Hello,

We supply craft shops and small workshops with hand tools for wood, plastics and soft metal. Our customers want a hand-cranked drill for places with no socket, and for small holes where a power drill is too quick. We expect to sell 30,000 a year.

It must hold round-shank bits from 1 to 8 mm, changed without a key or any other tool. One crank turn a second should give at least 200 rpm at the bit. With 0.4 N·m at the bit, the hand on the crank should need no more than 40 N.

People lean on these tools. Allow for 150 N pushed along the bit, and 100 N on the crank when a bit jams. They also lever on the rear grip to free a stuck bit, so allow 150 N across the middle of that grip with the body held. Nothing may bend or break. Some users prefer to steady the tool from the side, so please give them a second place to hold it.

Ready to use, it should weigh no more than 0.9 kg. It is sold in a tray whose main well is 350 mm long, 110 mm wide and 65 mm deep. A second well takes anything that comes off. Whatever the buyer has to fit must go on with fingers and an ordinary cross-head screwdriver. On the wall it hangs from a 4 mm hook.

It will live in dry but dusty workshops and be used for a few minutes at a time. We would like it to last 100,000 crank turns.

Please propose a design. Materials, processes and suppliers are yours to choose.

Regards,
Purchasing, hand tools

---

**Speed against hand force**

At 60 crank turns a minute, 200 rpm needs a ratio of at least 3.3. Hand force pulls the other way. A ratio of 4 with the knob 63 mm out needs 0.4 × 4 / 0.063 = 25 N, and I estimate 30 N with friction. A ratio of 5 also stays under 40 N, but with 14 pinion teeth of module 1.5 its wheel has a 105 mm pitch diameter. With 4 mm of rim outside that it is 113 mm across, too wide for the tray. So I take 56 and 14 teeth and a 92 mm wheel. The knob's edge then passes 5.7 mm outside the wheel.

The crank turns at right angles to the bit, so these are straight bevel gears. Fourteen teeth would be undercut at a 20° pressure angle, so the pinion gets a profile shift of +0.35 and the wheel −0.35. A jam at 100 N puts 100 × 63 / 4 = 1.6 N·m on the spindle and 165 N on the teeth. With a form factor of 0.35 that is 165 / (8 × 1.36 × 0.35), about 43 MPa.

A closed gear case would keep dust out. Round this wheel it has some 250 cm² of wall, which at 2.5 mm of aluminium adds about 170 g. I estimate the open drill at 0.78 kg, so that case breaks the 0.9 kg limit. I choose an open frame with greased gears. Dust stays an open risk: if the life test shows too much wear, a polypropylene cover must be added, about 60 g at the same wall.

**A frame that people lever on**

The frame is a flat, waisted casting with two windows, one for each pinion, and a boss at each end. With the body held, 150 N across the middle of the grip acts about 120 mm from the end of the rear window nearest the wheel's axis. There the two side rails see roughly 100 MPa. Grey iron of 200 MPa or more carries that. Die-cast aluminium, yielding near 150 MPa, leaves little. Greased steel journals also run directly in iron, without bushes.

The rear handle screws in by an M10 stud. At the frame face it bends at 150 × 55 = 8,250 N·mm, or 155 MPa at the thread root. An M8 stud would see 310 MPa and bend, since soft headed steel yields at around 250 MPa.

The wheel runs on a fixed steel stud pressed into a central post. The side handle's M8 thread enters the same post from the opposite face.

The teeth push the wheel off its post, so a washer and an M5 screw hold it down with 0.2 mm of end play. The lengths of hub and stud can scatter by up to 0.18 mm, so with 0.1 mm of play some wheels would bind. A second pinion idles opposite the first. It drives nothing. It stands under the far side of the wheel and catches it as the hub's bore wears and lets the wheel tilt further.

**Where the push goes**

Feed force runs from the palm through end cap, handle, stud and frame to a thrust ball bearing, F6-12M. From there it passes through the drive pinion to the spindle's shoulder, at 150 N / 16.5 mm² = 9 MPa. The feed therefore bypasses the cross pin. A plain thrust collar at 4.5 mm mean radius would drag 150 × 0.12 × 4.5 = 81 N·mm, a fifth of the drilling torque, so the bearing earns its place.

The spindle is C45, 8 mm in front and 6 mm behind. It runs in the frame on both sides of the pinion, with an oil hole to each journal. When a bit is pulled back, the pinion bears on the front boss after 0.2 mm, and the pin takes that pull.

**A chuck without a key**

Collets would need a set to cover 1 to 8 mm. I use three jaws in a cone. The whole chuck screws along the spindle's M8 × 1 thread while the spindle tip holds a hardened plate and the jaws in place. The cone's half angle is 25°, so 8.5 turns open the jaws from 0.6 to 8.5 mm. A 15° cone would need 13 mm of travel for the brief's range and would lock at a friction of 0.27, which dry, dusty steel can reach. At 25° the limit is 0.47. Three small springs between the jaws spread them. Drilling torque tightens the right-hand thread.

**A crank that comes off**

With the crank fitted, the drill is about 69 mm deep, so the crank must come off for the tray. The screw's clamp alone would slip at an estimated 56 N on the knob. So the arm has a fork round the wheel's hub and a hole over a hollow dog on the dome, and these take the drive. One M4 screw holds it down. In a jam the dog carries 100 × 63 / 25 = 250 N. The fork's prongs see about 275 MPa, so the arm is hardened C45 strip, 2 mm thick.

**Thirty thousand a year**

- The frame is sand cast with its parting through the spindle axis, then machined and painted with the bores masked.
- The wheel is die-cast zinc with its teeth cast in and open along the pull. It is powder coated with bare teeth. The fork is 15.1 mm on a 14.5 mm hub to leave room for that coat.
- The pinions are pressed and sintered, so they have no undercut along the axis.
- Spindle, wheel stud, idler axle, chuck shell and chuck base are turned.
- The jaws are moulded from metal powder and hardened. Their springs are coiled from wire. The plate is stamped and hardened.
- The arm is stamped, pressed to the dome and hardened.
- Handle studs and knob pin are cold headed.
- Handles, cap, knob and plug are moulded in polypropylene, the handles round their studs.
- Screws, washer, roll pin and thrust bearing are bought.

**Order of assembly**

The wheel stud is pressed into the frame. The idler is held in the rear window and its axle pressed in until it bottoms. Bearing and drive pinion go into the front window, the spindle passes through them, and the roll pin locks it. Then come wheel, washer and centre screw, and the crank screw goes into the wheel. The chuck is built up from shell, jaws with springs, plate and base, and screwed on. The main handle follows with its cap snapped in. The pin is passed through the knob and riveted to the arm, and the plug closes the knob. Crank and side handle are packed loose.

**Where it stands**

- Bits 1 to 8 mm, no key: met, 0.6 to 8.5 mm. Grip on smooth shanks is to be tested.
- 200 rpm: met, 240.
- 40 N at the crank: met, 25 N plus friction. The estimate of 30 N is to be tested.
- 150 N feed: met by calculation at the spindle's shoulder, 9 MPa where even plain sintered steel bears over 100 MPa. The rest of the path is to be proof tested.
- 150 N across the grip: met by calculation at the stud and rails. The polypropylene round the stud's head has still to be worked out, and I want a proof test on the first castings and handles.
- 100 N on the crank: the arm holds, 275 MPa against 490 MPa or more for tempered C45, and so do the teeth, 43 MPa against a yield of some 200 MPa for die-cast zinc. The wheel beside the crank screw is estimated at 41 MPa against a fatigue strength near 48 MPa for die-cast zinc, so repeated jams are to be tested, and the wall there made thicker if it cracks.
- Second hold: met by the side handle.
- 0.9 kg: estimated 0.78 kg, to be weighed.
- Tray: met, 317 × 92 × 55 mm as unpacked in a well of 350 × 110 × 65 mm, with crank and side handle off and in the second well.
- Fitting by the buyer: met, one cross-head screw and two hand-screwed handles. The main one comes four turns short of its seat.
- 4 mm hook: met, the cap's hole is 4.9 mm at its narrowest.
- 100,000 turns in dust: to be tested. The gears are open, and the wheel stud and idler axle have no oil holes, which they must get if they run dry.

Other points remain open. I wanted 0.1 to 0.3 mm of gear backlash. I estimate 0.08 to 0.10 mm with the wheel resting on its post, 0.24 mm as it runs, and about 0.35 mm with journal play added, so that is missed at both ends. The tooth gaps must be widened slightly, and hub and stud held closer in length so that the end play can shrink. Past the clamp's slip, the crank has an estimated 0.6 to 0.9 mm of lost motion at the knob. Cranking backwards on a stuck bit can loosen the chuck, so the instructions must warn against it.

design.py (build123d, millimetres) builds the pieces and their assembly, and ends with product, the parts list, where each made piece names the folder of its shop programs. Its other words: bodies: what moves as one, the first standing still; joins: how the copies of a body hold; joints: a tree, each at 0 in the pose drawn; stops: copies that meet at the end of a range; couples: gears, screws, belts and cables; followers: pushed along until they touch; springs: their two ends; order: each copy with the way it comes from, and how far; show: about six seconds of the product at work; stands: false if it is held, hung or bolted down; beside: lies by the product; yearly: how many are made in a year; spec: the ratings, loads, sizes and flows of such a product.

FILE: design.py
"""Hand-cranked geared drill, 4 : 1, with a keyless three-jaw chuck for shanks of 1 to 8 mm.


In the drill, x runs along the spindle toward the main handle and z along the wheel's axis, from where the two meet."""

from math import acos, asin, atan, cos, degrees, hypot, pi, radians, sin, sqrt, tan

from build123d import *


# Fits
PLAY, TIGHT, END_PLAY, PLASTIC_PLAY, CHAMFER = 0.05, 0.02, 0.2, 0.3, 0.5
KNURL_RISE = 0.08  # seats pressed into the iron are straight-knurled up by this, and drawn plain over their crests
CREST_PLAY, FLANK_PLAY = 0.03, 0.12  # outside threads of the chuck are cut so much under size, ISO 965 6g, to leave room for the zinc

# Straight bevel gears
MODULE, WHEEL_TEETH, PINION_TEETH = 1.5, 56, 14
PRESSURE_ANGLE, SHIFT, BACKLASH, FACE_WIDTH = 20, 0.35, 0.1, 8  # the teeth are bare
PINION_WIDTH, PINION_LENGTH, PINION_HUB_D, PINION_LAND, BORE_CHAMFER = 9, 15, 12, 1, 0.25
CROSS_PIN_D, CROSS_PIN_BORE, CROSS_PIN_AT = 2.5, 1.5, 12  # ISO 8752, sprung in from 2.8
PINION_HEEL = MODULE * WHEEL_TEETH / 2

# Frame
FRAME_T, FRAME_DRAFT, WINDOW_DRAFT, FRAME_EDGE_R, BLEND_R = 11, 3, 28, 1.2, 2.5
FRAME_END, FRAME_CORNER, FRONT_HALF, REAR_HALF, CORNER_R = 57, 51, 22.5, 25.5, 2
WINDOW_END, WINDOW_HALF, WINDOW_R = 48, 15.5, 3
FRONT_FACE, REAR_FACE, IDLER_FACE, BOSS_D = 71.5, 72.5, 45, 15
NECK_D, FLARE_D, FLARE_LENGTH, FLARE_R = 17, 21.5, 9, 2
WAIST_HALF, RIB_HALF, WINDOW_WAIST, SPINE_D = 19.5, 7, 12.5, 13
POST_D, POST_H, OIL_HOLE_D = 20, 13.5, 2
MAIN_D, MAIN_PITCH, SIDE_D, SIDE_PITCH = 10, 1.5, 8, 1.25  # handle threads, ISO metric M10 and M8
REAR_THREAD, TAP_ROOM = 18, 2.5
MOUTH_ROOM = 0.5  # a counterbore leads each stud in and clears its thread's run-out by this

# Spindle, thrust bearing and idler axle
SPINDLE_D, SPINDLE_PITCH = 8, 1  # chuck thread M8 x 1, its pitch
JOURNAL_D, JOURNAL_LENGTH, JOURNAL_DEPTH, TIP_CHAMFER = 6, 6, 6.5, 0.75
REAM_STOCK, REAM_ROOM, DRILL_POINT = 0.2, 0.6, tan(radians(20))  # floors of the blind bores
BEARING_D, BEARING_T, RACE_T = 12, 4.5, 1.3  # F6-12M
IDLER_PLAY, PULL_THREAD = 0.3, (4, 0.7, 6, 8)  # M4 to draw the axle out by: thread, pitch, tapped and drilled depth
PINION_FACE = PINION_HEEL + END_PLAY
SPINE_FRONT = PINION_HEEL - PINION_LENGTH - BEARING_T
SPINE_REAR = PINION_HEEL - PINION_LENGTH - IDLER_PLAY
AXLE_HEAD = REAR_FACE - REAR_THREAD - TAP_ROOM - PINION_HEEL
AXLE_TAIL = PINION_HEEL - SPINE_REAR + JOURNAL_DEPTH + REAM_ROOM  # it stands on the flat floor of its bore
OIL_HOLES = [(-(FRONT_FACE + FRAME_END) / 2, 0), (JOURNAL_LENGTH / 2 - SPINE_FRONT, 0)]

# Wheel and its stud
WHEEL_D, RIM_TOP, RIM_R, DOME_D, DOME_R, DOME_STEP = 92, 15, 1, 81, 140, 1
HUB_D, HUB_TOP, COLLAR_D, COLLAR_FOOT_D = 14.5, 34, 19.5, 22
COVE_W, COVE_DEPTH = 1.5, 0.5  # the hub's fillet is sunk into the collar, clear of the crank's fork
WHEEL_PLAY = 0.2  # under the washer, more than the lengths of hub and stud scatter; the teeth lift the wheel by it
WHEEL_WALL, DIE_DRAFT, HUB_BORE, SHANK_D, SHANK_LENGTH = 2.5, 0.25, 10, 8, 11  # draft in mm a wall
WASHER = (18, 5.5, 2)  # ISO 7094 M5: outside, bore, thickness
CENTRE_SCREW, CRANK_SCREW = (5, 0.8, 10, 9.5, 3.7), (4, 0.7, 10, 8, 3.1)  # ISO 7045: thread, pitch, length, head, height
CENTRE_THREAD, CENTRE_DEPTH = 10, 12.5
SCREW_RADIUS, WHEEL_TURN = 25, -3 * 360 / WHEEL_TEETH
SEAT_D, SEAT_DEPTH, BOSS_DRAFT = 8, 8, 3  # boss under the crank screw
RIB_W, RIB_H, RIB_SLOPE, RIB_ARC = 32, 2, 20, (-5, 15)  # a broad rib ties that boss to hub and rim; its arc is about the dome's centre
DOG_D, DOG_H = 5.9, 1.6  # hollow dog round the crank screw: it fills the crank's hole and takes the drive
STUD_JOURNAL = HUB_TOP - POST_H + WHEEL_PLAY
DOME_CENTRE = RIM_TOP + DOME_STEP - sqrt(DOME_R**2 - (DOME_D / 2) ** 2)
SEAT_SLOPE = degrees(asin(SCREW_RADIUS / DOME_R))
SEAT = Pos(0, 0, DOME_CENTRE) * Rot(0, SEAT_SLOPE, 0) * Pos(0, 0, DOME_R)
COLLAR_TOP, DOG_AT = DOME_CENTRE + DOME_R, (SEAT * Pos(0, 0, DOG_H / 2)).position.X

# Chuck, measured forward from the joint between shell and base
CHUCK_AT, CHUCK_D, SHELL_LENGTH, KNURL_LENGTH, NOSE_D, NOSE_BORE, NOSE_LAND = 93, 28, 32, 16.5, 17, 10, 0.5
KNURL_TEETH, KNURL_DEPTH, KNURL_TWIST = 36, 0.3, 52
FLANGE_T, FLANGE_CHAMFER, GROOVE_AT, GROOVE_W, GROOVE_D = 7.5, 1, 3.5, 1.5, 27.4
SHELL_THREAD, SHELL_PITCH, SHELL_THREAD_LENGTH, SPIGOT_LENGTH, RELIEF_D = 24, 1, 8, 6.5, 22.5  # M24 x 1
CONE_ANGLE, GRIP_MIN, CHUCK_TURNS = 25, 0.6, 8.5  # the cone is too steep to lock, and the jaws open to 8.5
JAW_LENGTH, JAW_R, JAW_GAP, PLATE_D, PLATE_T = 18.5, 7.3, 0.04, 22.5, 2  # the shell's bore guides the plate
JAW_CORE_D, JAW_CORE_AT, JAW_CORE_DEPTH = 3, 4, 6  # the heel is cored out
POCKET_D, POCKET_DEPTH, POCKET_OUT, POCKET_UP = 2.6, 3.8, 4.1, 8.5  # the springs pass outside the largest shank
SPRING_D, SPRING_WIRE, SPRING_COILS, SPRING_FREE = 2.5, 0.3, 18, 16.5  # the pockets guide them, and shut them in wholly as the jaws close
CONE_SLOPE = tan(radians(CONE_ANGLE))
PLATE_STROKE = CHUCK_TURNS * SPINDLE_PITCH
PLATE_AT = SPIGOT_LENGTH + PLATE_STROKE
JAW_AT = PLATE_AT + PLATE_T
SPRING_FITTED = 2 * POCKET_DEPTH + JAW_GAP
SPINDLE_TIP = CHUCK_AT + PLATE_AT - PINION_HEEL
SPINDLE_TAIL = PINION_LENGTH + BEARING_T + JOURNAL_LENGTH
SPINDLE_THREAD = PLATE_AT + FLANGE_T + 1.5 * SPINDLE_PITCH

# Crank
ARM_T, ARM_HOLE, FORK_W, FORK_PAST, FORK_R, TIP_W = 2, 6, 19, 1.5, 0.9, 11.5
FORK_GAP = HUB_D + 0.6  # the play takes the hub's powder coat and the scatter of casting and pressing
ARM_BED, KNEE_R, ELBOW_R, CRANK_RADIUS = (22, 34), 6, 20, 63  # between the bed's two radii the arm lies on the dome
KNEE, ELBOW = (degrees(asin(r / DOME_R)) for r in ARM_BED)
KNOB_SIDE = [(7, 0), (8.8, 5), (10.6, 18), (11.1, 28), (11.3, 35)]
KNOB_MOUTH, KNOB_EDGE_R, PLUG_SINK, PLUG_EDGE_R = 13.5, 1, 0.5, 2
PLUG_LENGTH, PLUG_WALL, BARB, BARB_LENGTH = 11, 1.2, 0.32, 2
PLUG_LEGS, SLIT_W, SLIT_LENGTH, CORE_DRAFT = 4, 2, 8.5, 0.1  # draft in mm a wall
PIN_D, PIN_LENGTH, PIN_HEAD_D, PIN_HEAD_H = 7, 9, 11, 7  # the knob runs on shank and head
RIVET_D, RIVET_HOLE, RIVET_HEAD_D, RIVET_HEAD_H = 3.8, 4, 6.5, 1.5
PLUG_AT = KNOB_SIDE[-1][1] - PLUG_SINK - PLUG_LENGTH
KNOB_SEAT = Pos(CRANK_RADIUS, 0, COLLAR_TOP + ARM_T - (DOME_R + ELBOW_R) * (1 - cos(radians(ELBOW))))

# Handles: sides and bores are (radius, distance from the stud end), flutes are (count, from, to)
HANDLE_GAP, HANDLE_TURN, HANDLE_LENGTH = 6, 55, 95
HANDLE_SIDE = [(8, 0), (11, 3.5), (9.7, 8), (9.2, 12.5), (10.3, 23), (13.3, 45), (14.5, 68), (13.8, 87), (13, HANDLE_LENGTH)]
CAP_WALL, CAP_CROWN, CAP_SPIGOT, CAP_DRAFT, TONGUE_W, TONGUE_LENGTH = 1.5, 2.5, 25, 1, 6.5, 13
HANDLE_BORE, BORE_FLOOR_R = [(7, 20), (10, 50), (11.4, HANDLE_LENGTH - CAP_SPIGOT), (11.8, HANDLE_LENGTH)], 1.5
SIDE_NECK_D, SIDE_NECK, GUARD_D, GUARD_T, GUARD_R, SIDE_LENGTH = 19, 8, 31.5, 3.5, 1.2, 60
SIDE_SEAT_D, FACE_DRAFT = 14, 0.4  # outside its seat the side handle's flat faces are slightly conical
SIDE_GRIP = [(11.5, SIDE_NECK + GUARD_T), (10.6, 15), (10.8, 20), (12.5, 37), (13.8, 52), (14.3, 57), (15.5, SIDE_LENGTH)]
SIDE_BORE = [(8, 20), (12, SIDE_LENGTH + FACE_DRAFT)]
HANDLE_FLUTES, SIDE_FLUTES, KNOB_FLUTES, FLUTE_R, FLUTE_DEPTH = (6, 28, 77), (8, 19, 51), (8, 9, 27), 4, 0.5
MAIN_STUD, SIDE_STUD = 15.5, 9  # length inside the frame
STUD_HEAD_D, STUD_HEAD_H = 13, 18  # knurled head; its shoulder lies flush with the handle, shuts off the mould and seats on the frame
STUD_GROOVE_D, STUD_GROOVE_AT, STUD_GROOVE_W = 11.8, 8, 2.5  # keys the head into the plastic
CAP_SIDE = [(HANDLE_SIDE[-1][0], 0), (11.4, 6.5), (7.2, 12.5), (0, 15)]
HANG_D, HANG_AT, LUG_D, LUG_AT, LUG_H = 5, 7, 5.5, 7.5, 1.8

UP, DOWN = (Align.CENTER, Align.CENTER, Align.MIN), (Align.CENTER, Align.CENTER, Align.MAX)


def section(*points):
    """A half section through (radius, z) points, to revolve about Z."""
    with BuildSketch(Plane.XZ) as sketch:
        with BuildLine():
            Polyline(*points, close=True)
        make_face()
    return sketch.sketch


def rim(part, z):
    """The outermost round edge at height z."""
    return part.edges().filter_by(GeomType.CIRCLE).filter_by_position(Axis.Z, z - 0.01, z + 0.01).sort_by(SortBy.RADIUS)[-1]


def cones(teeth, shift):
    """Cone distance, and the root, pitch and tip angles of one bevel gear."""
    distance = MODULE * hypot(WHEEL_TEETH, PINION_TEETH) / 2
    pitch = asin(MODULE * teeth / 2 / distance)
    return distance, pitch - atan(MODULE * (1.25 - shift) / distance), pitch, pitch + atan(MODULE * (1 + shift) / distance)


def tooth_gap(teeth, shift, toe, heel):
    """One gap between spherical involutes, on the +X side of a gear whose apex is the origin."""
    _, root, pitch, tip = cones(teeth, shift)
    base = asin(sin(pitch) * cos(radians(PRESSURE_ANGLE)))
    half = (pi / 2 - 2 * shift * tan(radians(PRESSURE_ANGLE)) + BACKLASH / 2 / MODULE) / teeth

    def involute(cone):  # under the base cone the flank flares into the root
        return acos(cos(cone) / cos(base)) / sin(base) - acos(tan(base) / tan(cone)) if cone > base else cone - base

    def point(cone, side):
        turn = side * (half + involute(cone) - involute(pitch))
        ray = Vector(sin(cone) * cos(turn), sin(cone) * sin(turn), cos(cone))
        return ray / ray.dot(Vector(sin(pitch), 0, cos(pitch)))

    def outline(at):
        left, right = ([point(root + (tip - root) * share, side) * at for share in (0.11, 0.45, 0.8, 1.1)] for side in (1, -1))
        floor = Edge.make_three_point_arc(right[0], point(root, 0) * at, left[0])
        return Wire([Edge.make_spline(left), Edge.make_line(left[-1], right[-1]), Edge.make_spline(right[::-1]), floor])

    return Solid.make_loft([outline(toe), outline(heel)], ruled=True)


def flute(side, start, end):
    """A shallow groove with round ends, which follows the side of a grip."""
    curve = Edge.make_spline([Vector(r + FLUTE_R - FLUTE_DEPTH, 0, z) for r, z in side])
    a, b, c = (Vector(curve.intersect(Plane.XY.offset(z)).vertex()) for z in (start, (start + end) / 2, end))
    with BuildPart() as groove:
        with BuildLine():
            path = ThreePointArc(a, b, c)
        with BuildSketch(Plane(a, (0, 1, 0), path % 0)):
            Circle(FLUTE_R)
        sweep()
        with Locations(Plane(a, (0, 1, 0), -(path % 0)), Plane(c, (0, 1, 0), path % 1)):
            Sphere(FLUTE_R, arc_size1=0, align=UP)
    return groove.part


def frame_casting():
    """The frame without its holes; it parts at z = 0."""
    with BuildPart() as frame:
        with BuildSketch() as plan:
            with BuildLine():
                ThreePointArc((-FRAME_CORNER, -FRONT_HALF), (-FRAME_END, 0), (-FRAME_CORNER, FRONT_HALF))
                ThreePointArc((FRAME_CORNER, -REAR_HALF), (FRAME_END, 0), (FRAME_CORNER, REAR_HALF))
                for side in (1, -1):
                    ThreePointArc((-FRAME_CORNER, side * FRONT_HALF), (0, side * WAIST_HALF), (FRAME_CORNER, side * REAR_HALF))
            make_face()
            fillet(plan.vertices(), CORNER_R)
        extrude(amount=FRAME_T / 2, dir=(0, 0, 1))
        draft(frame.faces().sort_by(Axis.Z)[1:-1], Plane.XY, FRAME_DRAFT)
        with BuildSketch() as windows:
            Polygon((RIB_HALF, -WINDOW_WAIST), (WINDOW_END, -WINDOW_HALF), (WINDOW_END, WINDOW_HALF), (RIB_HALF, WINDOW_WAIST), align=None)
            fillet(windows.vertices(), WINDOW_R)
            add(windows.sketch, rotation=180)
        extrude(amount=FRAME_T / 2, taper=-WINDOW_DRAFT, mode=Mode.SUBTRACT)
        fillet(frame.edges().group_by(Axis.Z)[-1], FRAME_EDGE_R)
        with BuildSketch() as bosses:  # front boss, spine and flared rear boss
            Polygon((-FRONT_FACE, 0), (-PINION_FACE, 0), (-PINION_FACE, NECK_D / 2), (-FRONT_FACE, BOSS_D / 2), align=None)
            Polygon((-SPINE_FRONT, 0), (SPINE_REAR, 0), (SPINE_REAR, SPINE_D / 2), (-SPINE_FRONT, SPINE_D / 2), align=None)
            with BuildLine():
                flare = Spline((REAR_FACE - FLARE_LENGTH, NECK_D / 2), (REAR_FACE - FLARE_R, FLARE_D / 2), tangents=[(1, 0), (1, 0)])
                lip = JernArc(flare @ 1, (1, 0), FLARE_R, -90)
                Polyline(lip @ 1, (REAR_FACE, 0), (IDLER_FACE, 0), (IDLER_FACE, BOSS_D / 2), flare @ 0)
            make_face()
            fillet(bosses.vertices().sort_by_distance((-FRONT_FACE, BOSS_D / 2))[0], FRAME_EDGE_R)
        revolve(axis=Axis.X, revolution_arc=180)
        fillet([edge for edge in frame.edges(Select.NEW) if edge.center().Z > 0.1], BLEND_R)
        with BuildSketch():  # centre post
            Circle(POST_D / 2)
        extrude(amount=POST_H, taper=FRAME_DRAFT)
        fillet(frame.edges(Select.NEW), BLEND_R)
        add(frame.part, rotation=(180, 0, 0))
    return frame.part


def make_frame():
    journal, drill, core = JOURNAL_D / 2, (JOURNAL_D - REAM_STOCK) / 2, (MAIN_D - MAIN_PITCH) / 2
    with BuildPart() as frame:
        add(frame_casting())
        with BuildSketch():  # spindle bore, idler axle seat and main handle thread
            for side, face, window, spine in ((-1, FRONT_FACE, PINION_FACE, SPINE_FRONT), (1, REAR_FACE, IDLER_FACE, SPINE_REAR)):
                with Locations((side * (face + window) / 2, SPINDLE_D / 4)):
                    Rectangle(face - window, SPINDLE_D / 2)
                reamed, drilled = spine - JOURNAL_DEPTH, spine - JOURNAL_DEPTH - REAM_ROOM
                blind = [(spine, 0), (spine, journal), (reamed, journal), (reamed, drill), (drilled, drill), (drilled, 0)]
                Polygon(*[(side * x, r) for x, r in blind[::side]], align=None)
            with Locations((REAR_FACE, 0)):
                Rectangle(MAIN_PITCH + MOUTH_ROOM, (MAIN_D + MOUTH_ROOM) / 2, align=(Align.MAX, Align.MIN))
                Rectangle(REAR_THREAD, MAIN_D / 2, align=(Align.MAX, Align.MIN))
                Rectangle(REAR_THREAD + TAP_ROOM, core, align=(Align.MAX, Align.MIN))
        revolve(axis=Axis.X, mode=Mode.SUBTRACT)
        Cylinder(SHANK_D / 2, POST_H, align=UP, mode=Mode.SUBTRACT)  # wheel stud seat
        Cylinder(SIDE_D / 2, POST_H, align=DOWN, mode=Mode.SUBTRACT)  # side handle thread
        with Locations((0, 0, -POST_H)):
            Cylinder((SIDE_D + MOUTH_ROOM) / 2, SIDE_PITCH + MOUTH_ROOM, align=UP, mode=Mode.SUBTRACT)
        with Locations(*OIL_HOLES):
            Cylinder(OIL_HOLE_D / 2, BOSS_D, align=DOWN, mode=Mode.SUBTRACT)
    return frame.part


def dome(r, under=0):
    """The (radius, z) point on the wheel's dome, or so far under it."""
    return r, DOME_CENTRE + sqrt((DOME_R - under) ** 2 - r * r)


def wheel_casting():
    """The wheel without its holes; the gear's apex is the origin."""
    distance, root, _, tip = cones(WHEEL_TEETH, -SHIFT)
    hub, under, edge = HUB_D / 2, distance * cos(root), (WHEEL_D / 2 - DIE_DRAFT, RIM_TOP)
    heel, toe = ((at * sin(tip), at * cos(tip)) for at in (distance, distance - FACE_WIDTH))
    boss = (SEAT * Pos(0, 0, -SEAT_DEPTH)).position
    with BuildPart() as wheel:
        with BuildSketch(Plane.XZ) as half:
            with BuildLine():
                outside = RadiusArc(dome(COLLAR_FOOT_D / 2), dome(DOME_D / 2), DOME_R)
                inside = RadiusArc(dome(hub + 2 * DIE_DRAFT, WHEEL_WALL), dome(toe[0] - 2 * DIE_DRAFT, WHEEL_WALL), DOME_R - WHEEL_WALL)
                cove = SagittaArc((hub, COLLAR_TOP), (hub + COVE_W, COLLAR_TOP), -COVE_DEPTH)
                Polyline(cove @ 1, (COLLAR_D / 2, COLLAR_TOP), outside @ 0)
                Polyline(outside @ 1, (DOME_D / 2 + DIE_DRAFT, RIM_TOP), edge, (WHEEL_D / 2, under), (heel[0] + DIE_DRAFT, under), heel, toe, inside @ 1)
                Polyline(inside @ 0, (hub, POST_H), (0, POST_H), (0, HUB_TOP), (hub - DIE_DRAFT, HUB_TOP), cove @ 0)
            make_face()
            fillet(half.vertices().sort_by_distance(edge)[0], RIM_R)
        revolve(axis=Axis.Z)
        with BuildSketch(Pos(0, 0, DOME_CENTRE) * Rot(0, RIB_ARC[0], 0) * Plane.YZ.location):  # rib, from behind the hub into the toothed ring
            with Locations((0, DOME_R - WHEEL_WALL - RIB_H / 2)):
                Trapezoid(RIB_W, RIB_H, RIB_SLOPE, rotation=180)
        revolve(axis=Axis((0, 0, DOME_CENTRE), (0, 1, 0)), revolution_arc=RIB_ARC[1] - RIB_ARC[0])
        for r, z in ((hub + DIE_DRAFT, RIM_TOP), (toe[0] - DIE_DRAFT, boss.Z)):  # where hub and ring meet the dish
            wall = wheel.faces().sort_by(lambda face: face.distance_to((0, r, z)))[0]
            fillet([edge for edge in wall.edges() if edge.bounding_box().min.Z > z], RIM_R)
        with BuildSketch(Plane(boss)):
            Circle(SEAT_D / 2)
        extrude(amount=SEAT_DEPTH - WHEEL_WALL, taper=-BOSS_DRAFT)
        fillet(wheel.edges(Select.NEW), RIM_R)
        with BuildPart():  # dog
            with BuildSketch(Plane((DOG_AT, 0, SEAT.position.Z))):
                Circle(DOG_D / 2)
            extrude(amount=WHEEL_WALL, taper=BOSS_DRAFT, both=True)
            split(bisect_by=Plane(SEAT).offset(DOG_H), keep=Keep.BOTTOM)
        with PolarLocations(0, WHEEL_TEETH):
            add(tooth_gap(WHEEL_TEETH, -SHIFT, distance - FACE_WIDTH - 1, distance + 1.2), mode=Mode.SUBTRACT)
    return wheel.part


def make_drive_wheel():
    with BuildPart() as wheel:
        add(wheel_casting())
        Hole(HUB_BORE / 2)
        with Locations(SEAT):
            Hole(CRANK_SCREW[0] / 2)
    return wheel.part


def tapped_hole(d, pitch, tapped, drilled):
    """A blind thread, down from z = 0."""
    core = (d - pitch) / 2
    with BuildPart() as hole:
        revolve(section((0, 0), (d / 2, 0), (d / 2, -tapped), (core, -tapped), (core, -drilled), (0, -drilled - core * DRILL_POINT)), Axis.Z)
    return hole.part


def make_wheel_stud():
    with BuildPart() as stud:
        Cylinder((HUB_BORE - PLAY) / 2, STUD_JOURNAL, align=UP)
        Cylinder((SHANK_D + KNURL_RISE) / 2, SHANK_LENGTH, align=DOWN)
        chamfer([rim(stud, STUD_JOURNAL), rim(stud, -SHANK_LENGTH)], CHAMFER)
        with Locations((0, 0, STUD_JOURNAL)):
            add(tapped_hole(*CENTRE_SCREW[:2], CENTRE_THREAD, CENTRE_DEPTH), mode=Mode.SUBTRACT)
    return stud.part


def pinion_blank():
    """A pinion without its bore; the apex is the origin, the heel is up."""
    distance, _, _, tip = cones(PINION_TEETH, SHIFT)
    hub, end, toe, crown = PINION_HUB_D / 2, PINION_HEEL - PINION_LENGTH, PINION_HEEL - PINION_WIDTH, PINION_HEEL - PINION_LAND
    with BuildPart() as pinion:
        revolve(section((0, end), (hub, end), (hub, toe), (toe * tan(tip), toe), (crown * tan(tip), crown), (crown * tan(tip), PINION_HEEL), (0, PINION_HEEL)), Axis.Z)
        with PolarLocations(0, PINION_TEETH, 180 / PINION_TEETH):
            add(tooth_gap(PINION_TEETH, SHIFT, toe - 1, distance + 2), mode=Mode.SUBTRACT)
    return pinion.part


def make_idler_pinion():
    with BuildPart() as pinion:
        add(pinion_blank())
        with Locations((0, 0, PINION_HEEL)):
            CounterSinkHole(JOURNAL_D / 2, JOURNAL_D / 2 + BORE_CHAMFER, counter_sink_angle=90)
    return pinion.part


def make_drive_pinion():
    with BuildPart() as pinion:
        add(make_idler_pinion())
        with Locations(Pos(0, 0, PINION_HEEL - CROSS_PIN_AT) * Rot(0, 90, 0)):
            Hole(CROSS_PIN_D / 2)
    return pinion.part

def make_spindle():
    """The thrust shoulder is z = 0."""
    with BuildPart() as spindle:
        Cylinder((JOURNAL_D - PLAY) / 2, SPINDLE_TAIL, align=DOWN)
        Cylinder((SPINDLE_D - PLAY) / 2, SPINDLE_TIP - SPINDLE_THREAD, align=UP)
        with Locations((0, 0, SPINDLE_TIP)):
            Cylinder(SPINDLE_D / 2, SPINDLE_THREAD, align=DOWN)
        chamfer(rim(spindle, SPINDLE_TIP), TIP_CHAMFER)
        chamfer(rim(spindle, -SPINDLE_TAIL), CHAMFER)
        with Locations(Pos(0, 0, -CROSS_PIN_AT) * Rot(0, 90, 0)):
            Hole(CROSS_PIN_D / 2)
    return spindle.part


def make_idler_axle():
    with BuildPart() as axle:
        Cylinder((SPINDLE_D + KNURL_RISE) / 2, AXLE_HEAD, align=UP)
        Cylinder((JOURNAL_D - PLAY) / 2, AXLE_TAIL, align=DOWN)
        chamfer(rim(axle, 0), CHAMFER / 2)
        chamfer(rim(axle, -AXLE_TAIL), TIP_CHAMFER)
        with Locations((0, 0, AXLE_HEAD)):
            add(tapped_hole(*PULL_THREAD), mode=Mode.SUBTRACT)
    return axle.part


def cone_at(r):
    """Where the shell's inner cone has that radius."""
    return SHELL_LENGTH - NOSE_LAND - (r - NOSE_BORE / 2) / CONE_SLOPE


def make_chuck_shell():
    bore, mouth = (SHELL_THREAD - SHELL_PITCH) / 2, NOSE_BORE / 2
    outside = [(CHUCK_D / 2, 0), (CHUCK_D / 2, KNURL_LENGTH), (NOSE_D / 2, SHELL_LENGTH)]
    with BuildPart() as shell:
        revolve(section(*outside, (mouth, SHELL_LENGTH), (mouth, cone_at(mouth)), (bore, cone_at(bore)), (bore, TIP_CHAMFER), (bore + TIP_CHAMFER, 0)), Axis.Z)
        Hole(SHELL_THREAD / 2, SHELL_THREAD_LENGTH)
        chamfer(rim(shell, 0), CHAMFER)
        with BuildSketch(mode=Mode.PRIVATE) as knurl:
            with PolarLocations(CHUCK_D / 2 + KNURL_DEPTH, KNURL_TEETH, 90 / KNURL_TEETH):
                RegularPolygon(2 * KNURL_DEPTH, 4)
        for hand in (1, -1):
            add([Solid.extrude_linear_with_rotation(vee, (0, 0, 0), (0, 0, KNURL_LENGTH + 1), hand * KNURL_TWIST) for vee in knurl.faces()], mode=Mode.SUBTRACT)
    return shell.part


def make_chuck_base():
    with BuildPart() as base:
        Cylinder(CHUCK_D / 2, FLANGE_T, align=DOWN)
        Cylinder(SHELL_THREAD / 2, SPIGOT_LENGTH, align=UP)
        chamfer([rim(base, 0), rim(base, SPIGOT_LENGTH)], CHAMFER)
        chamfer(rim(base, -FLANGE_T), FLANGE_CHAMFER)
        with BuildSketch(Plane.XZ):
            with Locations((RELIEF_D / 2, 0), (GROOVE_D / 2, -GROOVE_AT - GROOVE_W)):
                Rectangle(CHUCK_D, GROOVE_W, align=Align.MIN)
        revolve(axis=Axis.Z, mode=Mode.SUBTRACT)
        Hole(SPINDLE_D / 2)
    return base.part


def pocket(side):
    """The floor of a jaw's spring pocket; z points out of the flank."""
    return Rot(0, 0, 60 * side) * Pos(POCKET_OUT, -side * SPRING_FITTED / 2, POCKET_UP) * Rot(-90 * side, 0, 0)


def make_jaw():
    heel = cone_at(JAW_R) - JAW_AT
    with BuildPart() as jaw:
        revolve(section((0, 0), (-JAW_R, 0), (-JAW_R, heel), ((JAW_LENGTH - heel) * CONE_SLOPE - JAW_R, JAW_LENGTH), (0, JAW_LENGTH)), Axis.Z)
        split(bisect_by=Plane.YZ.offset(GRIP_MIN / 2))
        with Locations((JAW_CORE_AT, 0, 0)):
            Cone(JAW_CORE_D / 2, JAW_CORE_D / 2 - CORE_DRAFT, JAW_CORE_DEPTH, align=UP, mode=Mode.SUBTRACT)
        fillet(rim(jaw, JAW_CORE_DEPTH), RIM_R)
        for side in (1, -1):
            split(bisect_by=Plane(pocket(side)).offset(POCKET_DEPTH), keep=Keep.BOTTOM)
            with Locations(pocket(side)):
                Cylinder(POCKET_D / 2, POCKET_DEPTH, align=UP, mode=Mode.SUBTRACT)
    return jaw.part


def make_ring(outside, bore, height):
    with BuildPart() as ring:
        Cylinder(outside / 2, height, align=UP)
        Hole(bore / 2)
    return ring.part


def make_pressure_plate():
    with BuildPart() as plate:
        Cylinder(PLATE_D / 2, PLATE_T, align=UP)
    return plate.part


def make_wheel_washer():
    with BuildPart() as washer:
        add(make_ring(*WASHER))
        fillet(rim(washer, WASHER[2]), RIM_R)
    return washer.part


def make_jaw_spring():
    return make_ring(SPRING_D, SPRING_D - 2 * SPRING_WIRE, SPRING_FITTED)


def make_screw(d, pitch, length, head, height):
    with BuildPart() as screw:
        Cylinder(head / 2, height, align=UP)
        fillet(rim(screw, height), 0.6 * height)
        Cylinder(d / 2, length, align=DOWN)
        chamfer(rim(screw, -length), 0.7 * pitch)
        with BuildSketch(Plane.XZ, Plane.YZ):  # cross recess
            Polygon((0, 0.2 * height), (0.55 * d, height), (-0.55 * d, height), align=None)
        extrude(amount=0.12 * d, both=True, mode=Mode.SUBTRACT)
    return screw.part


def arm_form():
    """The shape that the strip is pressed to: level on the hub's collar, down over the dome, and level again under the knob."""
    with BuildPart() as form:
        with BuildSketch(Plane.XZ):
            with BuildLine():
                FilletPolyline((0, COLLAR_TOP), (DOME_R * tan(radians(KNEE / 2)), COLLAR_TOP), dome(ARM_BED[0]), radius=KNEE_R)
                bed = RadiusArc(*map(dome, ARM_BED), DOME_R)
                elbow = JernArc(bed @ 1, bed % 1, ELBOW_R, ELBOW)
                PolarLine(elbow @ 1, CRANK_RADIUS, 0)
                offset(amount=ARM_T, side=Side.LEFT)
            make_face()
        revolve(axis=Axis.Z)
    return form.part


def make_crank_arm():
    """As it lies on the wheel: the fork round the hub, the hole over the dog."""
    with BuildPart() as arm:
        with BuildSketch() as plan:
            Polygon((-FORK_PAST, -FORK_W / 2), (CRANK_RADIUS, -TIP_W / 2), (CRANK_RADIUS, TIP_W / 2), (-FORK_PAST, FORK_W / 2), align=None)
            SlotCenterPoint((-FORK_W, 0), (END_PLAY, 0), FORK_GAP, mode=Mode.SUBTRACT)
            fillet(plan.vertices().group_by(Axis.X)[0], FORK_R)
            with Locations((DOG_AT, 0)):
                Circle(ARM_HOLE / 2, mode=Mode.SUBTRACT)
            with Locations((CRANK_RADIUS, 0)):
                Circle(TIP_W / 2)
                Circle(RIVET_HOLE / 2, mode=Mode.SUBTRACT)
        extrude(amount=HUB_TOP)
        add(arm_form(), rotation=(0, 0, 180), mode=Mode.INTERSECT)
    return arm.part


def make_knob_pin(tail=None):
    """As riveted; with the length of its tail, as headed."""
    with BuildPart() as pin:
        Cylinder(PIN_D / 2, PIN_LENGTH, align=UP)
        with Locations((0, 0, PIN_LENGTH)):
            Cylinder(PIN_HEAD_D / 2, PIN_HEAD_H, align=UP)
        if tail:
            Cylinder(RIVET_D / 2, tail, align=DOWN)
        else:
            Cylinder(RIVET_HOLE / 2, ARM_T, align=DOWN)
            with Locations((0, 0, -ARM_T)):
                Cylinder(RIVET_HEAD_D / 2, RIVET_HEAD_H, align=DOWN)
    return pin.part


def make_knob_plug():
    r = KNOB_MOUTH / 2
    with BuildPart() as plug:
        revolve(section((0, 0), (r - BARB, 0), (r + BARB, BARB_LENGTH), (r, BARB_LENGTH), (r - CORE_DRAFT, PLUG_LENGTH), (0, PLUG_LENGTH)), Axis.Z)
        fillet(rim(plug, PLUG_LENGTH), PLUG_EDGE_R)
        with BuildSketch():
            Circle(r - PLUG_WALL)
        extrude(amount=PLUG_LENGTH - PLUG_WALL, taper=1, mode=Mode.SUBTRACT)
        fillet(rim(plug, PLUG_LENGTH - PLUG_WALL), PLUG_EDGE_R - PLUG_WALL)
        with BuildSketch():  # slits part the skirt into springy legs
            with PolarLocations(r, PLUG_LEGS, 180 / PLUG_LEGS):
                Rectangle(4 * PLUG_WALL, SLIT_W)
        extrude(amount=SLIT_LENGTH, taper=3, mode=Mode.SUBTRACT)
    return plug.part


def make_knob():
    length, bore, room, seat = KNOB_SIDE[-1][1], (PIN_D + PLASTIC_PLAY) / 2, (PIN_HEAD_D + PLASTIC_PLAY) / 2, PIN_LENGTH - 2 * END_PLAY
    r, floor, catch = KNOB_MOUTH / 2, PLUG_AT - PLASTIC_PLAY, PLUG_AT + BARB_LENGTH
    mouth = [(r - PLUG_WALL / 2, floor), (r, floor), (r + BARB, catch), (r, catch + BARB), (r + CORE_DRAFT, length)]
    with BuildPart() as knob:
        with BuildSketch(Plane.XZ):
            with BuildLine():
                Spline(KNOB_SIDE)
                Polyline(KNOB_SIDE[0], (bore, 0), (bore + CORE_DRAFT, seat), (room, seat), (room + CORE_DRAFT, seat + PIN_HEAD_H), *mouth, KNOB_SIDE[-1])
            make_face()
        revolve(axis=Axis.Z)
        fillet([rim(knob, 0), rim(knob, length)], KNOB_EDGE_R)
        with PolarLocations(0, KNOB_FLUTES[0], 180 / KNOB_FLUTES[0]):
            add(flute(KNOB_SIDE, *KNOB_FLUTES[1:]), mode=Mode.SUBTRACT)
    return knob.part


def make_stud(d, length):
    """It stands out of its handle, toward -z, by length."""
    with BuildPart() as stud:
        Cylinder(STUD_HEAD_D / 2, STUD_HEAD_H, align=UP)
        Cylinder(d / 2, length, align=DOWN)
        chamfer(rim(stud, -length), 2 * CHAMFER)
        with BuildSketch(Plane.XZ):
            with Locations((STUD_GROOVE_D / 2, STUD_GROOVE_AT)):
                Rectangle(STUD_HEAD_D, STUD_GROOVE_W, align=Align.MIN)
        revolve(axis=Axis.Z, mode=Mode.SUBTRACT)
    return stud.part


def handle_hollow(bore):
    floor, mouth = bore[0][1], bore[-1][1]
    with BuildPart() as hollow:
        revolve(section((0, floor), *bore, (0, mouth)), Axis.Z)
        fillet(rim(hollow, floor), BORE_FLOOR_R)
    return hollow.part


def make_main_handle():
    with BuildPart() as handle:
        with BuildSketch(Plane.XZ):
            with BuildLine():
                Spline(HANDLE_SIDE)
                Polyline(HANDLE_SIDE[0], (0, 0), (0, HANDLE_LENGTH), HANDLE_SIDE[-1])
            make_face()
        revolve(axis=Axis.Z)
        add(handle_hollow(HANDLE_BORE), mode=Mode.SUBTRACT)
        with PolarLocations(0, HANDLE_FLUTES[0], 180 / HANDLE_FLUTES[0]):
            add(flute(HANDLE_SIDE, *HANDLE_FLUTES[1:]), mode=Mode.SUBTRACT)
        with Locations(Pos(0, 0, HANDLE_LENGTH - LUG_AT) * Rot(90, 0, 0)):
            Hole(LUG_D / 2 + END_PLAY)
        add(make_stud(MAIN_D, MAIN_STUD), mode=Mode.SUBTRACT)
    return handle.part


def cap_hollow():
    mouth = HANDLE_BORE[-2][0] - PLASTIC_PLAY / 2 - CAP_WALL
    with BuildPart() as hollow:
        with BuildSketch(Plane.XZ):
            with BuildLine():
                crown = JernArc((0, CAP_SIDE[-1][1] - CAP_CROWN), (1, 0), mouth - 0.4, -88.5)
                Polyline(crown @ 1, (mouth, -CAP_SPIGOT), (0, -CAP_SPIGOT), crown @ 0)
            make_face()
        revolve(axis=Axis.Z)
    return hollow.part


def make_end_cap():
    root, tip = HANDLE_BORE[-1][0] - PLASTIC_PLAY / 2, HANDLE_BORE[-2][0] - PLASTIC_PLAY / 2
    with BuildPart() as cap:
        with BuildSketch(Plane.XZ):
            with BuildLine():
                Spline(CAP_SIDE, tangents=[(-0.15, 1), (-1, 0)])
                Polyline(CAP_SIDE[0], (root, 0), (tip, -CAP_SPIGOT), (0, -CAP_SPIGOT), CAP_SIDE[-1])
            make_face()
        revolve(axis=Axis.Z)
        with BuildPart():  # two lugs with ramps
            with BuildSketch(Pos(0, 0, -LUG_AT) * Rot(90, 0, 0)):
                Circle(LUG_D / 2 + END_PLAY)
            extrude(amount=2 * root, taper=CAP_DRAFT, both=True)
            revolve(section((0, 0), (0, -CAP_SPIGOT), (tip, -LUG_AT - LUG_D / 2 - CHAMFER), (root + LUG_H, -LUG_AT), (root + LUG_H, 0)), Axis.Z, mode=Mode.INTERSECT)
        add(cap_hollow(), mode=Mode.SUBTRACT)
        with BuildSketch(Plane.XZ):  # a slit round each lug leaves it on a long tongue, rooted at the spigot's tip
            with BuildLine():
                bow = CenterArc((0, -LUG_AT), (TONGUE_W + SLIT_W) / 2, 0, 180)
                legs = [PolarLine(bow @ end, TONGUE_LENGTH, -90) for end in (0, 1)]
            SlotArc(Wire([bow, *legs]), SLIT_W)
        extrude(amount=root, taper=-CAP_DRAFT, both=True, mode=Mode.SUBTRACT)
        with BuildSketch(Pos(0, 0, HANG_AT) * Rot(90, 0, 0)):
            Circle(HANG_D / 2 - END_PLAY)
        extrude(amount=2 * root, taper=-CAP_DRAFT, both=True, mode=Mode.SUBTRACT)
    return cap.part


def make_side_handle():
    guard = [(GUARD_D / 2, SIDE_NECK + GUARD_T - FACE_DRAFT), (GUARD_D / 2, SIDE_NECK + FACE_DRAFT), (SIDE_NECK_D / 2, SIDE_NECK), (SIDE_NECK_D / 2, FACE_DRAFT), (SIDE_SEAT_D / 2, 0)]
    with BuildPart() as handle:
        with BuildSketch(Plane.XZ) as half:
            with BuildLine():
                Spline(SIDE_GRIP)
                Polyline(SIDE_GRIP[0], *guard, (0, 0), (0, SIDE_BORE[-1][1]), SIDE_BORE[-1], SIDE_GRIP[-1])
            make_face()
            fillet(half.vertices().group_by(Axis.X)[-1], GUARD_R)
        revolve(axis=Axis.Z)
        add(handle_hollow(SIDE_BORE), mode=Mode.SUBTRACT)
        with PolarLocations(0, SIDE_FLUTES[0], 180 / SIDE_FLUTES[0]):
            add(flute(SIDE_GRIP, *SIDE_FLUTES[1:]), mode=Mode.SUBTRACT)
        add(make_stud(SIDE_D, SIDE_STUD), mode=Mode.SUBTRACT)
    return handle.part


LEAN, AXIS_HEIGHT = 29, 16.5
drill_at = Pos(0, 0, AXIS_HEIGHT) * Rot(LEAN, 0, 0)
ahead, behind = drill_at * Rot(0, -90, 0), drill_at * Rot(0, 90, 0)
wheel_at = drill_at * Rot(0, 0, WHEEL_TURN)
chuck_at = ahead * Pos(0, 0, CHUCK_AT)
jaws_at = [chuck_at * Pos(0, 0, JAW_AT) * Rot(0, 0, 120 * k) for k in range(3)]
handle_at = behind * Pos(0, 0, REAR_FACE + HANDLE_GAP) * Rot(0, 0, HANDLE_TURN)
socket_at = drill_at * Pos(0, 0, -POST_H) * Rot(0, 180, 120)
side_at = Pos(34, -90, GUARD_D / 2) * Rot(0, 0, -8.5) * Rot(0, 90, 0)
knob_at = Pos(-3, -77.5, 8.8) * Rot(0, 0, -9) * Rot(84, 0, -1)
crank_at = knob_at * KNOB_SEAT.inverse()

if __name__ == "__main__":
    jaw, spring = make_jaw(), make_jaw_spring()
    assembly = Compound(children=[
        drill_at * make_frame(),  # Frame
        drill_at * Pos(0, 0, POST_H) * make_wheel_stud(),  # Wheel stud
        wheel_at * make_drive_wheel(),  # Drive wheel
        drill_at * Pos(0, 0, HUB_TOP + WHEEL_PLAY) * make_wheel_washer(),  # Wheel washer
        drill_at * Pos(0, 0, HUB_TOP + WHEEL_PLAY + WASHER[2]) * make_screw(*CENTRE_SCREW),  # Centre screw
        wheel_at * SEAT * Pos(0, 0, ARM_T) * make_screw(*CRANK_SCREW),  # Crank screw
        ahead * make_drive_pinion(),  # Drive pinion
        behind * make_idler_pinion(),  # Idler pinion
        behind * Pos(0, 0, PINION_HEEL) * make_idler_axle(),  # Idler axle
        ahead * Pos(0, 0, PINION_HEEL) * make_spindle(),  # Spindle
        drill_at * Pos(CROSS_PIN_AT - PINION_HEEL, 0, -PINION_HUB_D / 2) * make_ring(CROSS_PIN_D + TIGHT, CROSS_PIN_BORE, PINION_HUB_D),  # Pinion pin
        ahead * Pos(0, 0, SPINE_FRONT) * make_ring(BEARING_D, JOURNAL_D + END_PLAY, BEARING_T - RACE_T),  # Bearing seat race
        ahead * Pos(0, 0, SPINE_FRONT + BEARING_T - RACE_T) * make_ring(BEARING_D - END_PLAY, JOURNAL_D, RACE_T),  # Bearing shaft race
        chuck_at * make_chuck_shell(),  # Chuck shell
        chuck_at * make_chuck_base(),  # Chuck base
        chuck_at * Pos(0, 0, PLATE_AT) * make_pressure_plate(),  # Pressure plate
        *[place * jaw for place in jaws_at],  # Jaw
        *[place * pocket(1) * spring for place in jaws_at],  # Jaw spring
        handle_at * make_main_handle(),  # Main handle
        handle_at * make_stud(MAIN_D, MAIN_STUD),  # Main stud
        handle_at * Pos(0, 0, HANDLE_LENGTH) * make_end_cap(),  # End cap
        side_at * make_side_handle(),  # Side handle
        side_at * make_stud(SIDE_D, SIDE_STUD),  # Side stud
        crank_at * make_crank_arm(),  # Crank arm
        knob_at * make_knob_pin(),  # Knob pin
        knob_at * Pos(0, 0, END_PLAY) * make_knob(),  # Knob
        knob_at * Pos(0, 0, END_PLAY + PLUG_AT) * make_knob_plug(),  # Knob plug
    ])


def way(place):
    return place.z_axis.direction


def joint(name, kind, on, moves, place, **more):
    return {"name": name, "type": kind, "on": on, "moves": moves, "at": place.position, "axis": way(place), **more}


def fitting(name, on, moves, lying, fitted, off, stages, after=()):
    """A hand takes up a loose part and brings it to its place by stages, each (mm along off, degrees) past it: the joint and those poses."""
    move = fitted * lying.inverse()
    turn = move.wrapped.Transformation().GetRotation()
    about, angle = Vector(turn.X(), turn.Y(), turn.Z()).normalized(), turn.GetRotationAngle()
    slide = move.position.dot(about) / off.dot(about)
    chord, (clear, past) = move.position - off * slide, stages[0]
    path = {"name": name, "type": "turn-slide", "on": on, "moves": moves, "loose": True, "axis": off, "about": about, "at": (chord + about.cross(chord) / tan(angle / 2)) / 2,
            "range": {"slide": [0, slide + clear], "turn": [0, degrees(angle) + past]}, "after": dict(after) | {f"{name}.slide": slide + clear}}
    return path, *({f"{name}.slide": slide + gap, f"{name}.turn": degrees(angle) + tilt} for gap, tilt in stages)


def thread(male, d, pitch, start, end):
    return {"male": male, "d": d, "pitch": pitch, "from": start, "to": end}


def made(name, material, finish, *threads, **more):
    return {name: {"folder": name.lower().replace(" ", "_"), "material": material, "finish": finish, "threads": threads, **more}}


FREE_CUTTING, HEADING, YELLOW = "free-cutting steel 11SMnPb30", "cold-heading steel C10C", "#f5d800 plastic"
BEARING = {"bought": "thrust ball bearing F6-12M", "material": "bearing steel 100Cr6", "finish": "steel"}
JAW_STROKE = PLATE_STROKE / cos(radians(CONE_ANGLE))
CHUCK_OPEN, HANDLE_HOME, SCREW_OUT = 360 * CHUCK_TURNS, -360 * HANDLE_GAP / MAIN_PITCH, 360 * 27
CHUCK_OFF, HANDLE_OFF = 360 * SPINDLE_THREAD / SPINDLE_PITCH, HANDLE_HOME + 360 * (MAIN_STUD / MAIN_PITCH + 1)
up, forward = way(drill_at), way(ahead)
# The crank is held beside the hub, its fork is slipped in under the washer, and it is lowered over the dog
fit_crank, crank_near, crank_over, crank_on = fitting("fit crank", "wheel", "arm", crank_at, wheel_at, way(wheel_at * Rot(0, 5, 0)),
                                                      [(97, 30), (5, 0), (0, 0)], {"crank screw": SCREW_OUT})
fit_side, side_near, side_on = fitting("fit side handle", "frame", "side handle", side_at, socket_at, way(socket_at), [(20, 0), (0, 0)])

product = {
    "name": "Hand-cranked geared drill",
    "yearly": 30000,

    "pieces": {
        **made("Frame", "cast iron", "black paint", thread(False, MAIN_D, MAIN_PITCH, (REAR_FACE, 0, 0), (REAR_FACE - REAR_THREAD, 0, 0)),
               thread(False, SIDE_D, SIDE_PITCH, (0, 0, -POST_H), (0, 0, 0))),
        **made("Drive wheel", "zinc", "#b3170f paint"),  # a powder coat
        **made("Wheel stud", FREE_CUTTING, "steel"),
        **made("Drive pinion", "sintered steel", "steel"),
        **made("Idler pinion", "sintered steel", "steel"),
        **made("Idler axle", FREE_CUTTING, "blackened steel"),
        **made("Spindle", "steel C45", "blackened steel", thread(True, SPINDLE_D, SPINDLE_PITCH, (0, 0, SPINDLE_TIP), (0, 0, SPINDLE_TIP - SPINDLE_THREAD))),
        **made("Chuck shell", FREE_CUTTING, "zinc steel", thread(False, SHELL_THREAD, SHELL_PITCH, (0, 0, 0), (0, 0, SHELL_THREAD_LENGTH))),
        **made("Chuck base", FREE_CUTTING, "zinc steel", thread(True, SHELL_THREAD, SHELL_PITCH, (0, 0, GROOVE_W), (0, 0, SPIGOT_LENGTH)),
               thread(False, SPINDLE_D, SPINDLE_PITCH, (0, 0, -FLANGE_T), (0, 0, SPIGOT_LENGTH))),
        **made("Pressure plate", "steel C45", "blackened steel"),
        **made("Jaw", "alloy steel 42CrMo4", "blackened steel"),
        **made("Jaw spring", "spring steel", "steel"),
        **made("Main handle", "PP", YELLOW),
        **made("Main stud", HEADING, "zinc steel", thread(True, MAIN_D, MAIN_PITCH, (0, 0, -MAIN_STUD), (0, 0, -MAIN_PITCH))),
        **made("End cap", "PP", "#b81418 plastic"),
        **made("Side handle", "PP", YELLOW),
        **made("Side stud", HEADING, "zinc steel", thread(True, SIDE_D, SIDE_PITCH, (0, 0, -SIDE_STUD), (0, 0, -SIDE_PITCH))),
        **made("Crank arm", "steel C45", "zinc steel"),
        **made("Knob pin", HEADING, "zinc steel", set=True),
        **made("Knob", "PP", YELLOW),
        **made("Knob plug", "PP", YELLOW),
        "Wheel washer": {"bought": "wide washer ISO 7094, 5.5 x 18 x 2", "material": "mild steel S235", "finish": "zinc steel"},
        "Centre screw": {"bought": "ISO7045 M5x10 with locking patch, yellow zinc plated", "material": HEADING, "finish": "brass"},
        "Crank screw": {"bought": "ISO7045 M4x10 with locking patch, yellow zinc plated", "material": HEADING, "finish": "brass"},
        "Pinion pin": {"bought": "roll pin ISO 8752, 2.5 x 12", "material": "spring steel", "finish": "blackened steel"},
        "Bearing seat race": BEARING,
        "Bearing shaft race": BEARING,
    },
    "bodies": {
        "frame": ["Frame-1"],
        "wheel": ["Drive wheel-1"],
        "screw": ["Crank screw-1"],
        "arm": ["Crank arm-1", "Knob pin-1"],
        "knob": ["Knob-1", "Knob plug-1"],
        "spindle": ["Spindle-1", "Drive pinion-1", "Pinion pin-1", "Bearing shaft race-1"],  # the race turns by friction on the pinion's hub
        "idler": ["Idler pinion-1"],
        "chuck": ["Chuck shell-1", "Chuck base-1"],  # screwed tight against the flange
        "plate": ["Pressure plate-1"],
        **{f"jaw {k}": [f"Jaw-{k}"] for k in (1, 2, 3)},
        "main handle": ["Main handle-1", "Main stud-1", "End cap-1"],
        "side handle": ["Side handle-1", "Side stud-1"],
    },
    "joins": [
        ["Wheel stud-1", "Frame-1", "press"],
        ["Idler axle-1", "Frame-1", "press"],
        ["Pinion pin-1", "Drive pinion-1", "press"],
        ["Pinion pin-1", "Spindle-1", "press"],
        ["Main handle-1", "Main stud-1", "overmould"],
        ["Side handle-1", "Side stud-1", "overmould"],
        ["End cap-1", "Main handle-1", "snap"],
        ["Knob pin-1", "Crank arm-1", "stake"],
        ["Knob plug-1", "Knob-1", "snap"],
    ],
    "joints": [
        joint("crank", "hinge", "frame", "wheel", drill_at * Pos(0, 0, RIM_TOP) * Rot(180, 0, 0), lifted=True, after=crank_on | side_on),
        joint("spindle", "hinge", "frame", "spindle", ahead * Pos(0, 0, FRAME_END)),
        joint("idler", "hinge", "frame", "idler", behind * Pos(0, 0, PINION_HEEL - PINION_WIDTH)),
        joint("chuck", "screw", "spindle", "chuck", chuck_at, pitch=SPINDLE_PITCH, range=[0, CHUCK_OFF], comes_out=True),
        joint("plate", "slide", "chuck", "plate", chuck_at * Pos(0, 0, PLATE_AT) * Rot(180, 0, 0), range=[0, PLATE_STROKE]),
        *[joint(f"jaw {k}", "slide", "chuck", f"jaw {k}", place * Pos(JAW_R / 2, 0, POCKET_UP) * Rot(0, 180 - CONE_ANGLE, 0), range=[0, JAW_STROKE]) for k, place in enumerate(jaws_at, 1)],
        joint("main handle", "screw", "frame", "main handle", handle_at, pitch=MAIN_PITCH, range=[HANDLE_HOME, HANDLE_OFF], comes_out=True),
        joint("crank screw", "screw", "wheel", "screw", wheel_at * SEAT, pitch=CRANK_SCREW[1], range=[0, SCREW_OUT], comes_out=True, after=crank_on),
        fit_crank,
        fit_side,
        joint("knob", "hinge", "arm", "knob", knob_at),
    ],
    "stops": [
        *[{"joint": f"jaw {k}", "at": 0, "between": [f"Jaw-{k}", f"Jaw-{k % 3 + 1}"]} for k in (1, 2, 3)],
        {"joint": "chuck", "at": 0, "between": ["Spindle-1", "Pressure plate-1"]},  # it goes tight when the jaws meet, or sooner on a bit
        {"joint": "plate", "at": 0, "between": ["Jaw-1", "Pressure plate-1"]},
        {"joint": "plate", "at": PLATE_STROKE, "between": ["Chuck base-1", "Pressure plate-1"]},
        {"joint": "main handle", "at": HANDLE_HOME, "between": ["Main stud-1", "Frame-1"]},
    ],
    "couples": [
        {"follows": "spindle", "drive": "crank", "ratio": WHEEL_TEETH / PINION_TEETH, "between": ["Drive pinion-1", "Drive wheel-1"]},
        {"follows": "idler", "drive": "crank", "ratio": WHEEL_TEETH / PINION_TEETH, "between": ["Idler pinion-1", "Drive wheel-1"]},
    ],
    "followers": [
        {"joint": "plate", "between": ["Pressure plate-1", "Spindle-1"], "toward": 1},
        *[{"joint": f"jaw {k}", "between": [f"Jaw-{k}", "Pressure plate-1"], "toward": 1} for k in (1, 2, 3)],
    ],
    "springs": [
        {"copy": f"Jaw spring-{k}", "from": [f"jaw {k}", (place * pocket(1)).position], "to": [f"jaw {k % 3 + 1}", (jaws_at[k % 3] * pocket(-1)).position]}
        for k, place in enumerate(jaws_at, 1)
    ],
    "order": [
        {"put": ["Frame-1"]},
        {"put": ["Wheel stud-1"], "from": up, "travel": 20},
        {"put": ["Idler pinion-1"], "from": up, "travel": 30},
        {"put": ["Idler axle-1"], "from": -forward, "travel": 60},  # greased, and pressed until its tail bottoms, which leaves the idler its end play
        {"put": ["Bearing seat race-1", "Bearing shaft race-1"], "from": up, "travel": 30},
        {"put": ["Drive pinion-1"], "from": up, "travel": 30},
        {"put": ["Spindle-1"], "from": forward, "travel": 60},  # journals and bearing greased
        {"put": ["Pinion pin-1"], "from": up, "travel": 25},
        {"put": ["Drive wheel-1"], "from": up, "travel": 35},  # stud and teeth greased
        {"put": ["Wheel washer-1"], "from": up, "travel": 15},
        {"put": ["Centre screw-1"], "from": up, "travel": 20},
        {"put": ["Crank screw-1"], "from": way(wheel_at * SEAT), "travel": 20},
        {"group": "jaws", "steps": [
            {"put": ["Jaw-1"]},
            {"put": ["Jaw spring-1"], "from": way(jaws_at[0] * pocket(1)), "travel": 10},
            {"put": ["Jaw spring-3"], "from": way(jaws_at[0] * pocket(-1)), "travel": 10},
            {"put": ["Jaw-2"], "from": way(jaws_at[0] * pocket(1)), "travel": 15},
            {"put": ["Jaw spring-2"], "from": way(jaws_at[1] * pocket(1)), "travel": 10},
            {"put": ["Jaw-3"], "from": jaws_at[2].x_axis.direction, "travel": 15},  # two springs are bent into its pockets
        ]},
        {"group": "chuck", "steps": [
            {"put": ["Chuck shell-1"]},  # cone and plate greased
            {"put": ["@jaws"], "from": -forward, "travel": 40},
            {"put": ["Pressure plate-1"], "from": -forward, "travel": 30},
            {"put": ["Chuck base-1"], "from": -forward, "travel": 15},
        ]},
        {"put": ["@chuck"], "from": forward, "travel": 35},
        {"group": "main handle", "steps": [
            {"put": ["Main stud-1"]},
            {"put": ["Main handle-1"], "from": -forward, "travel": 25},  # moulded round the stud
            {"put": ["End cap-1"], "from": -forward, "travel": 20},
        ]},
        {"put": ["@main handle"], "from": -forward, "travel": 20},
        {"group": "crank", "steps": [
            {"put": ["Knob-1"]},
            {"put": ["Knob pin-1"], "from": way(knob_at), "travel": 50},
            {"put": ["Crank arm-1"], "from": -way(knob_at), "travel": 15},
            {"put": ["Knob plug-1"], "from": way(knob_at), "travel": 15},
        ]},
        {"put": ["@crank"], "from": [0, 0, 1], "travel": 40},
        {"group": "side handle", "steps": [{"put": ["Side stud-1"]}, {"put": ["Side handle-1"], "from": way(side_at), "travel": 25}]},  # moulded round the stud
        {"put": ["@side handle"], "from": [0, 0, 1], "travel": 40},
    ],
    "show": [
        {"move": {"fit crank.slide": 60, "fit side handle.slide": 10}, "seconds": 0.3},
        {"move": crank_near | side_near, "seconds": 0.5},
        {"move": side_on | {"crank screw": SCREW_OUT}, "seconds": 0.3},
        {"move": crank_over, "seconds": 0.3},
        {"move": crank_on, "seconds": 0.2},
        {"move": {"crank screw": 0, "main handle": HANDLE_HOME, "chuck": CHUCK_OPEN}, "seconds": 0.9},
        {"move": {"chuck": 0}, "seconds": 0.8},
        {"move": {"crank": 1080, "knob": 1080}, "seconds": 3.3, "steady": True},
    ],
    "spec": {
        "work": [{"drive": "crank", "by": "hand", "out": "spindle", "travel": 1440, "newtons": 400}],
        "loads": [{"on": "End cap-1", "newtons": 150, "way": forward}, {"on": "Main handle-1", "newtons": 150, "way": up},
                  {"joint": "spindle", "newton_metres": 1.5}, {"joint": "crank", "newtons": 100}],
    },
    "stands": False,
    "beside": ["Crank arm-1", "Knob pin-1", "Knob-1", "Knob plug-1", "Side handle-1", "Side stud-1"],
}
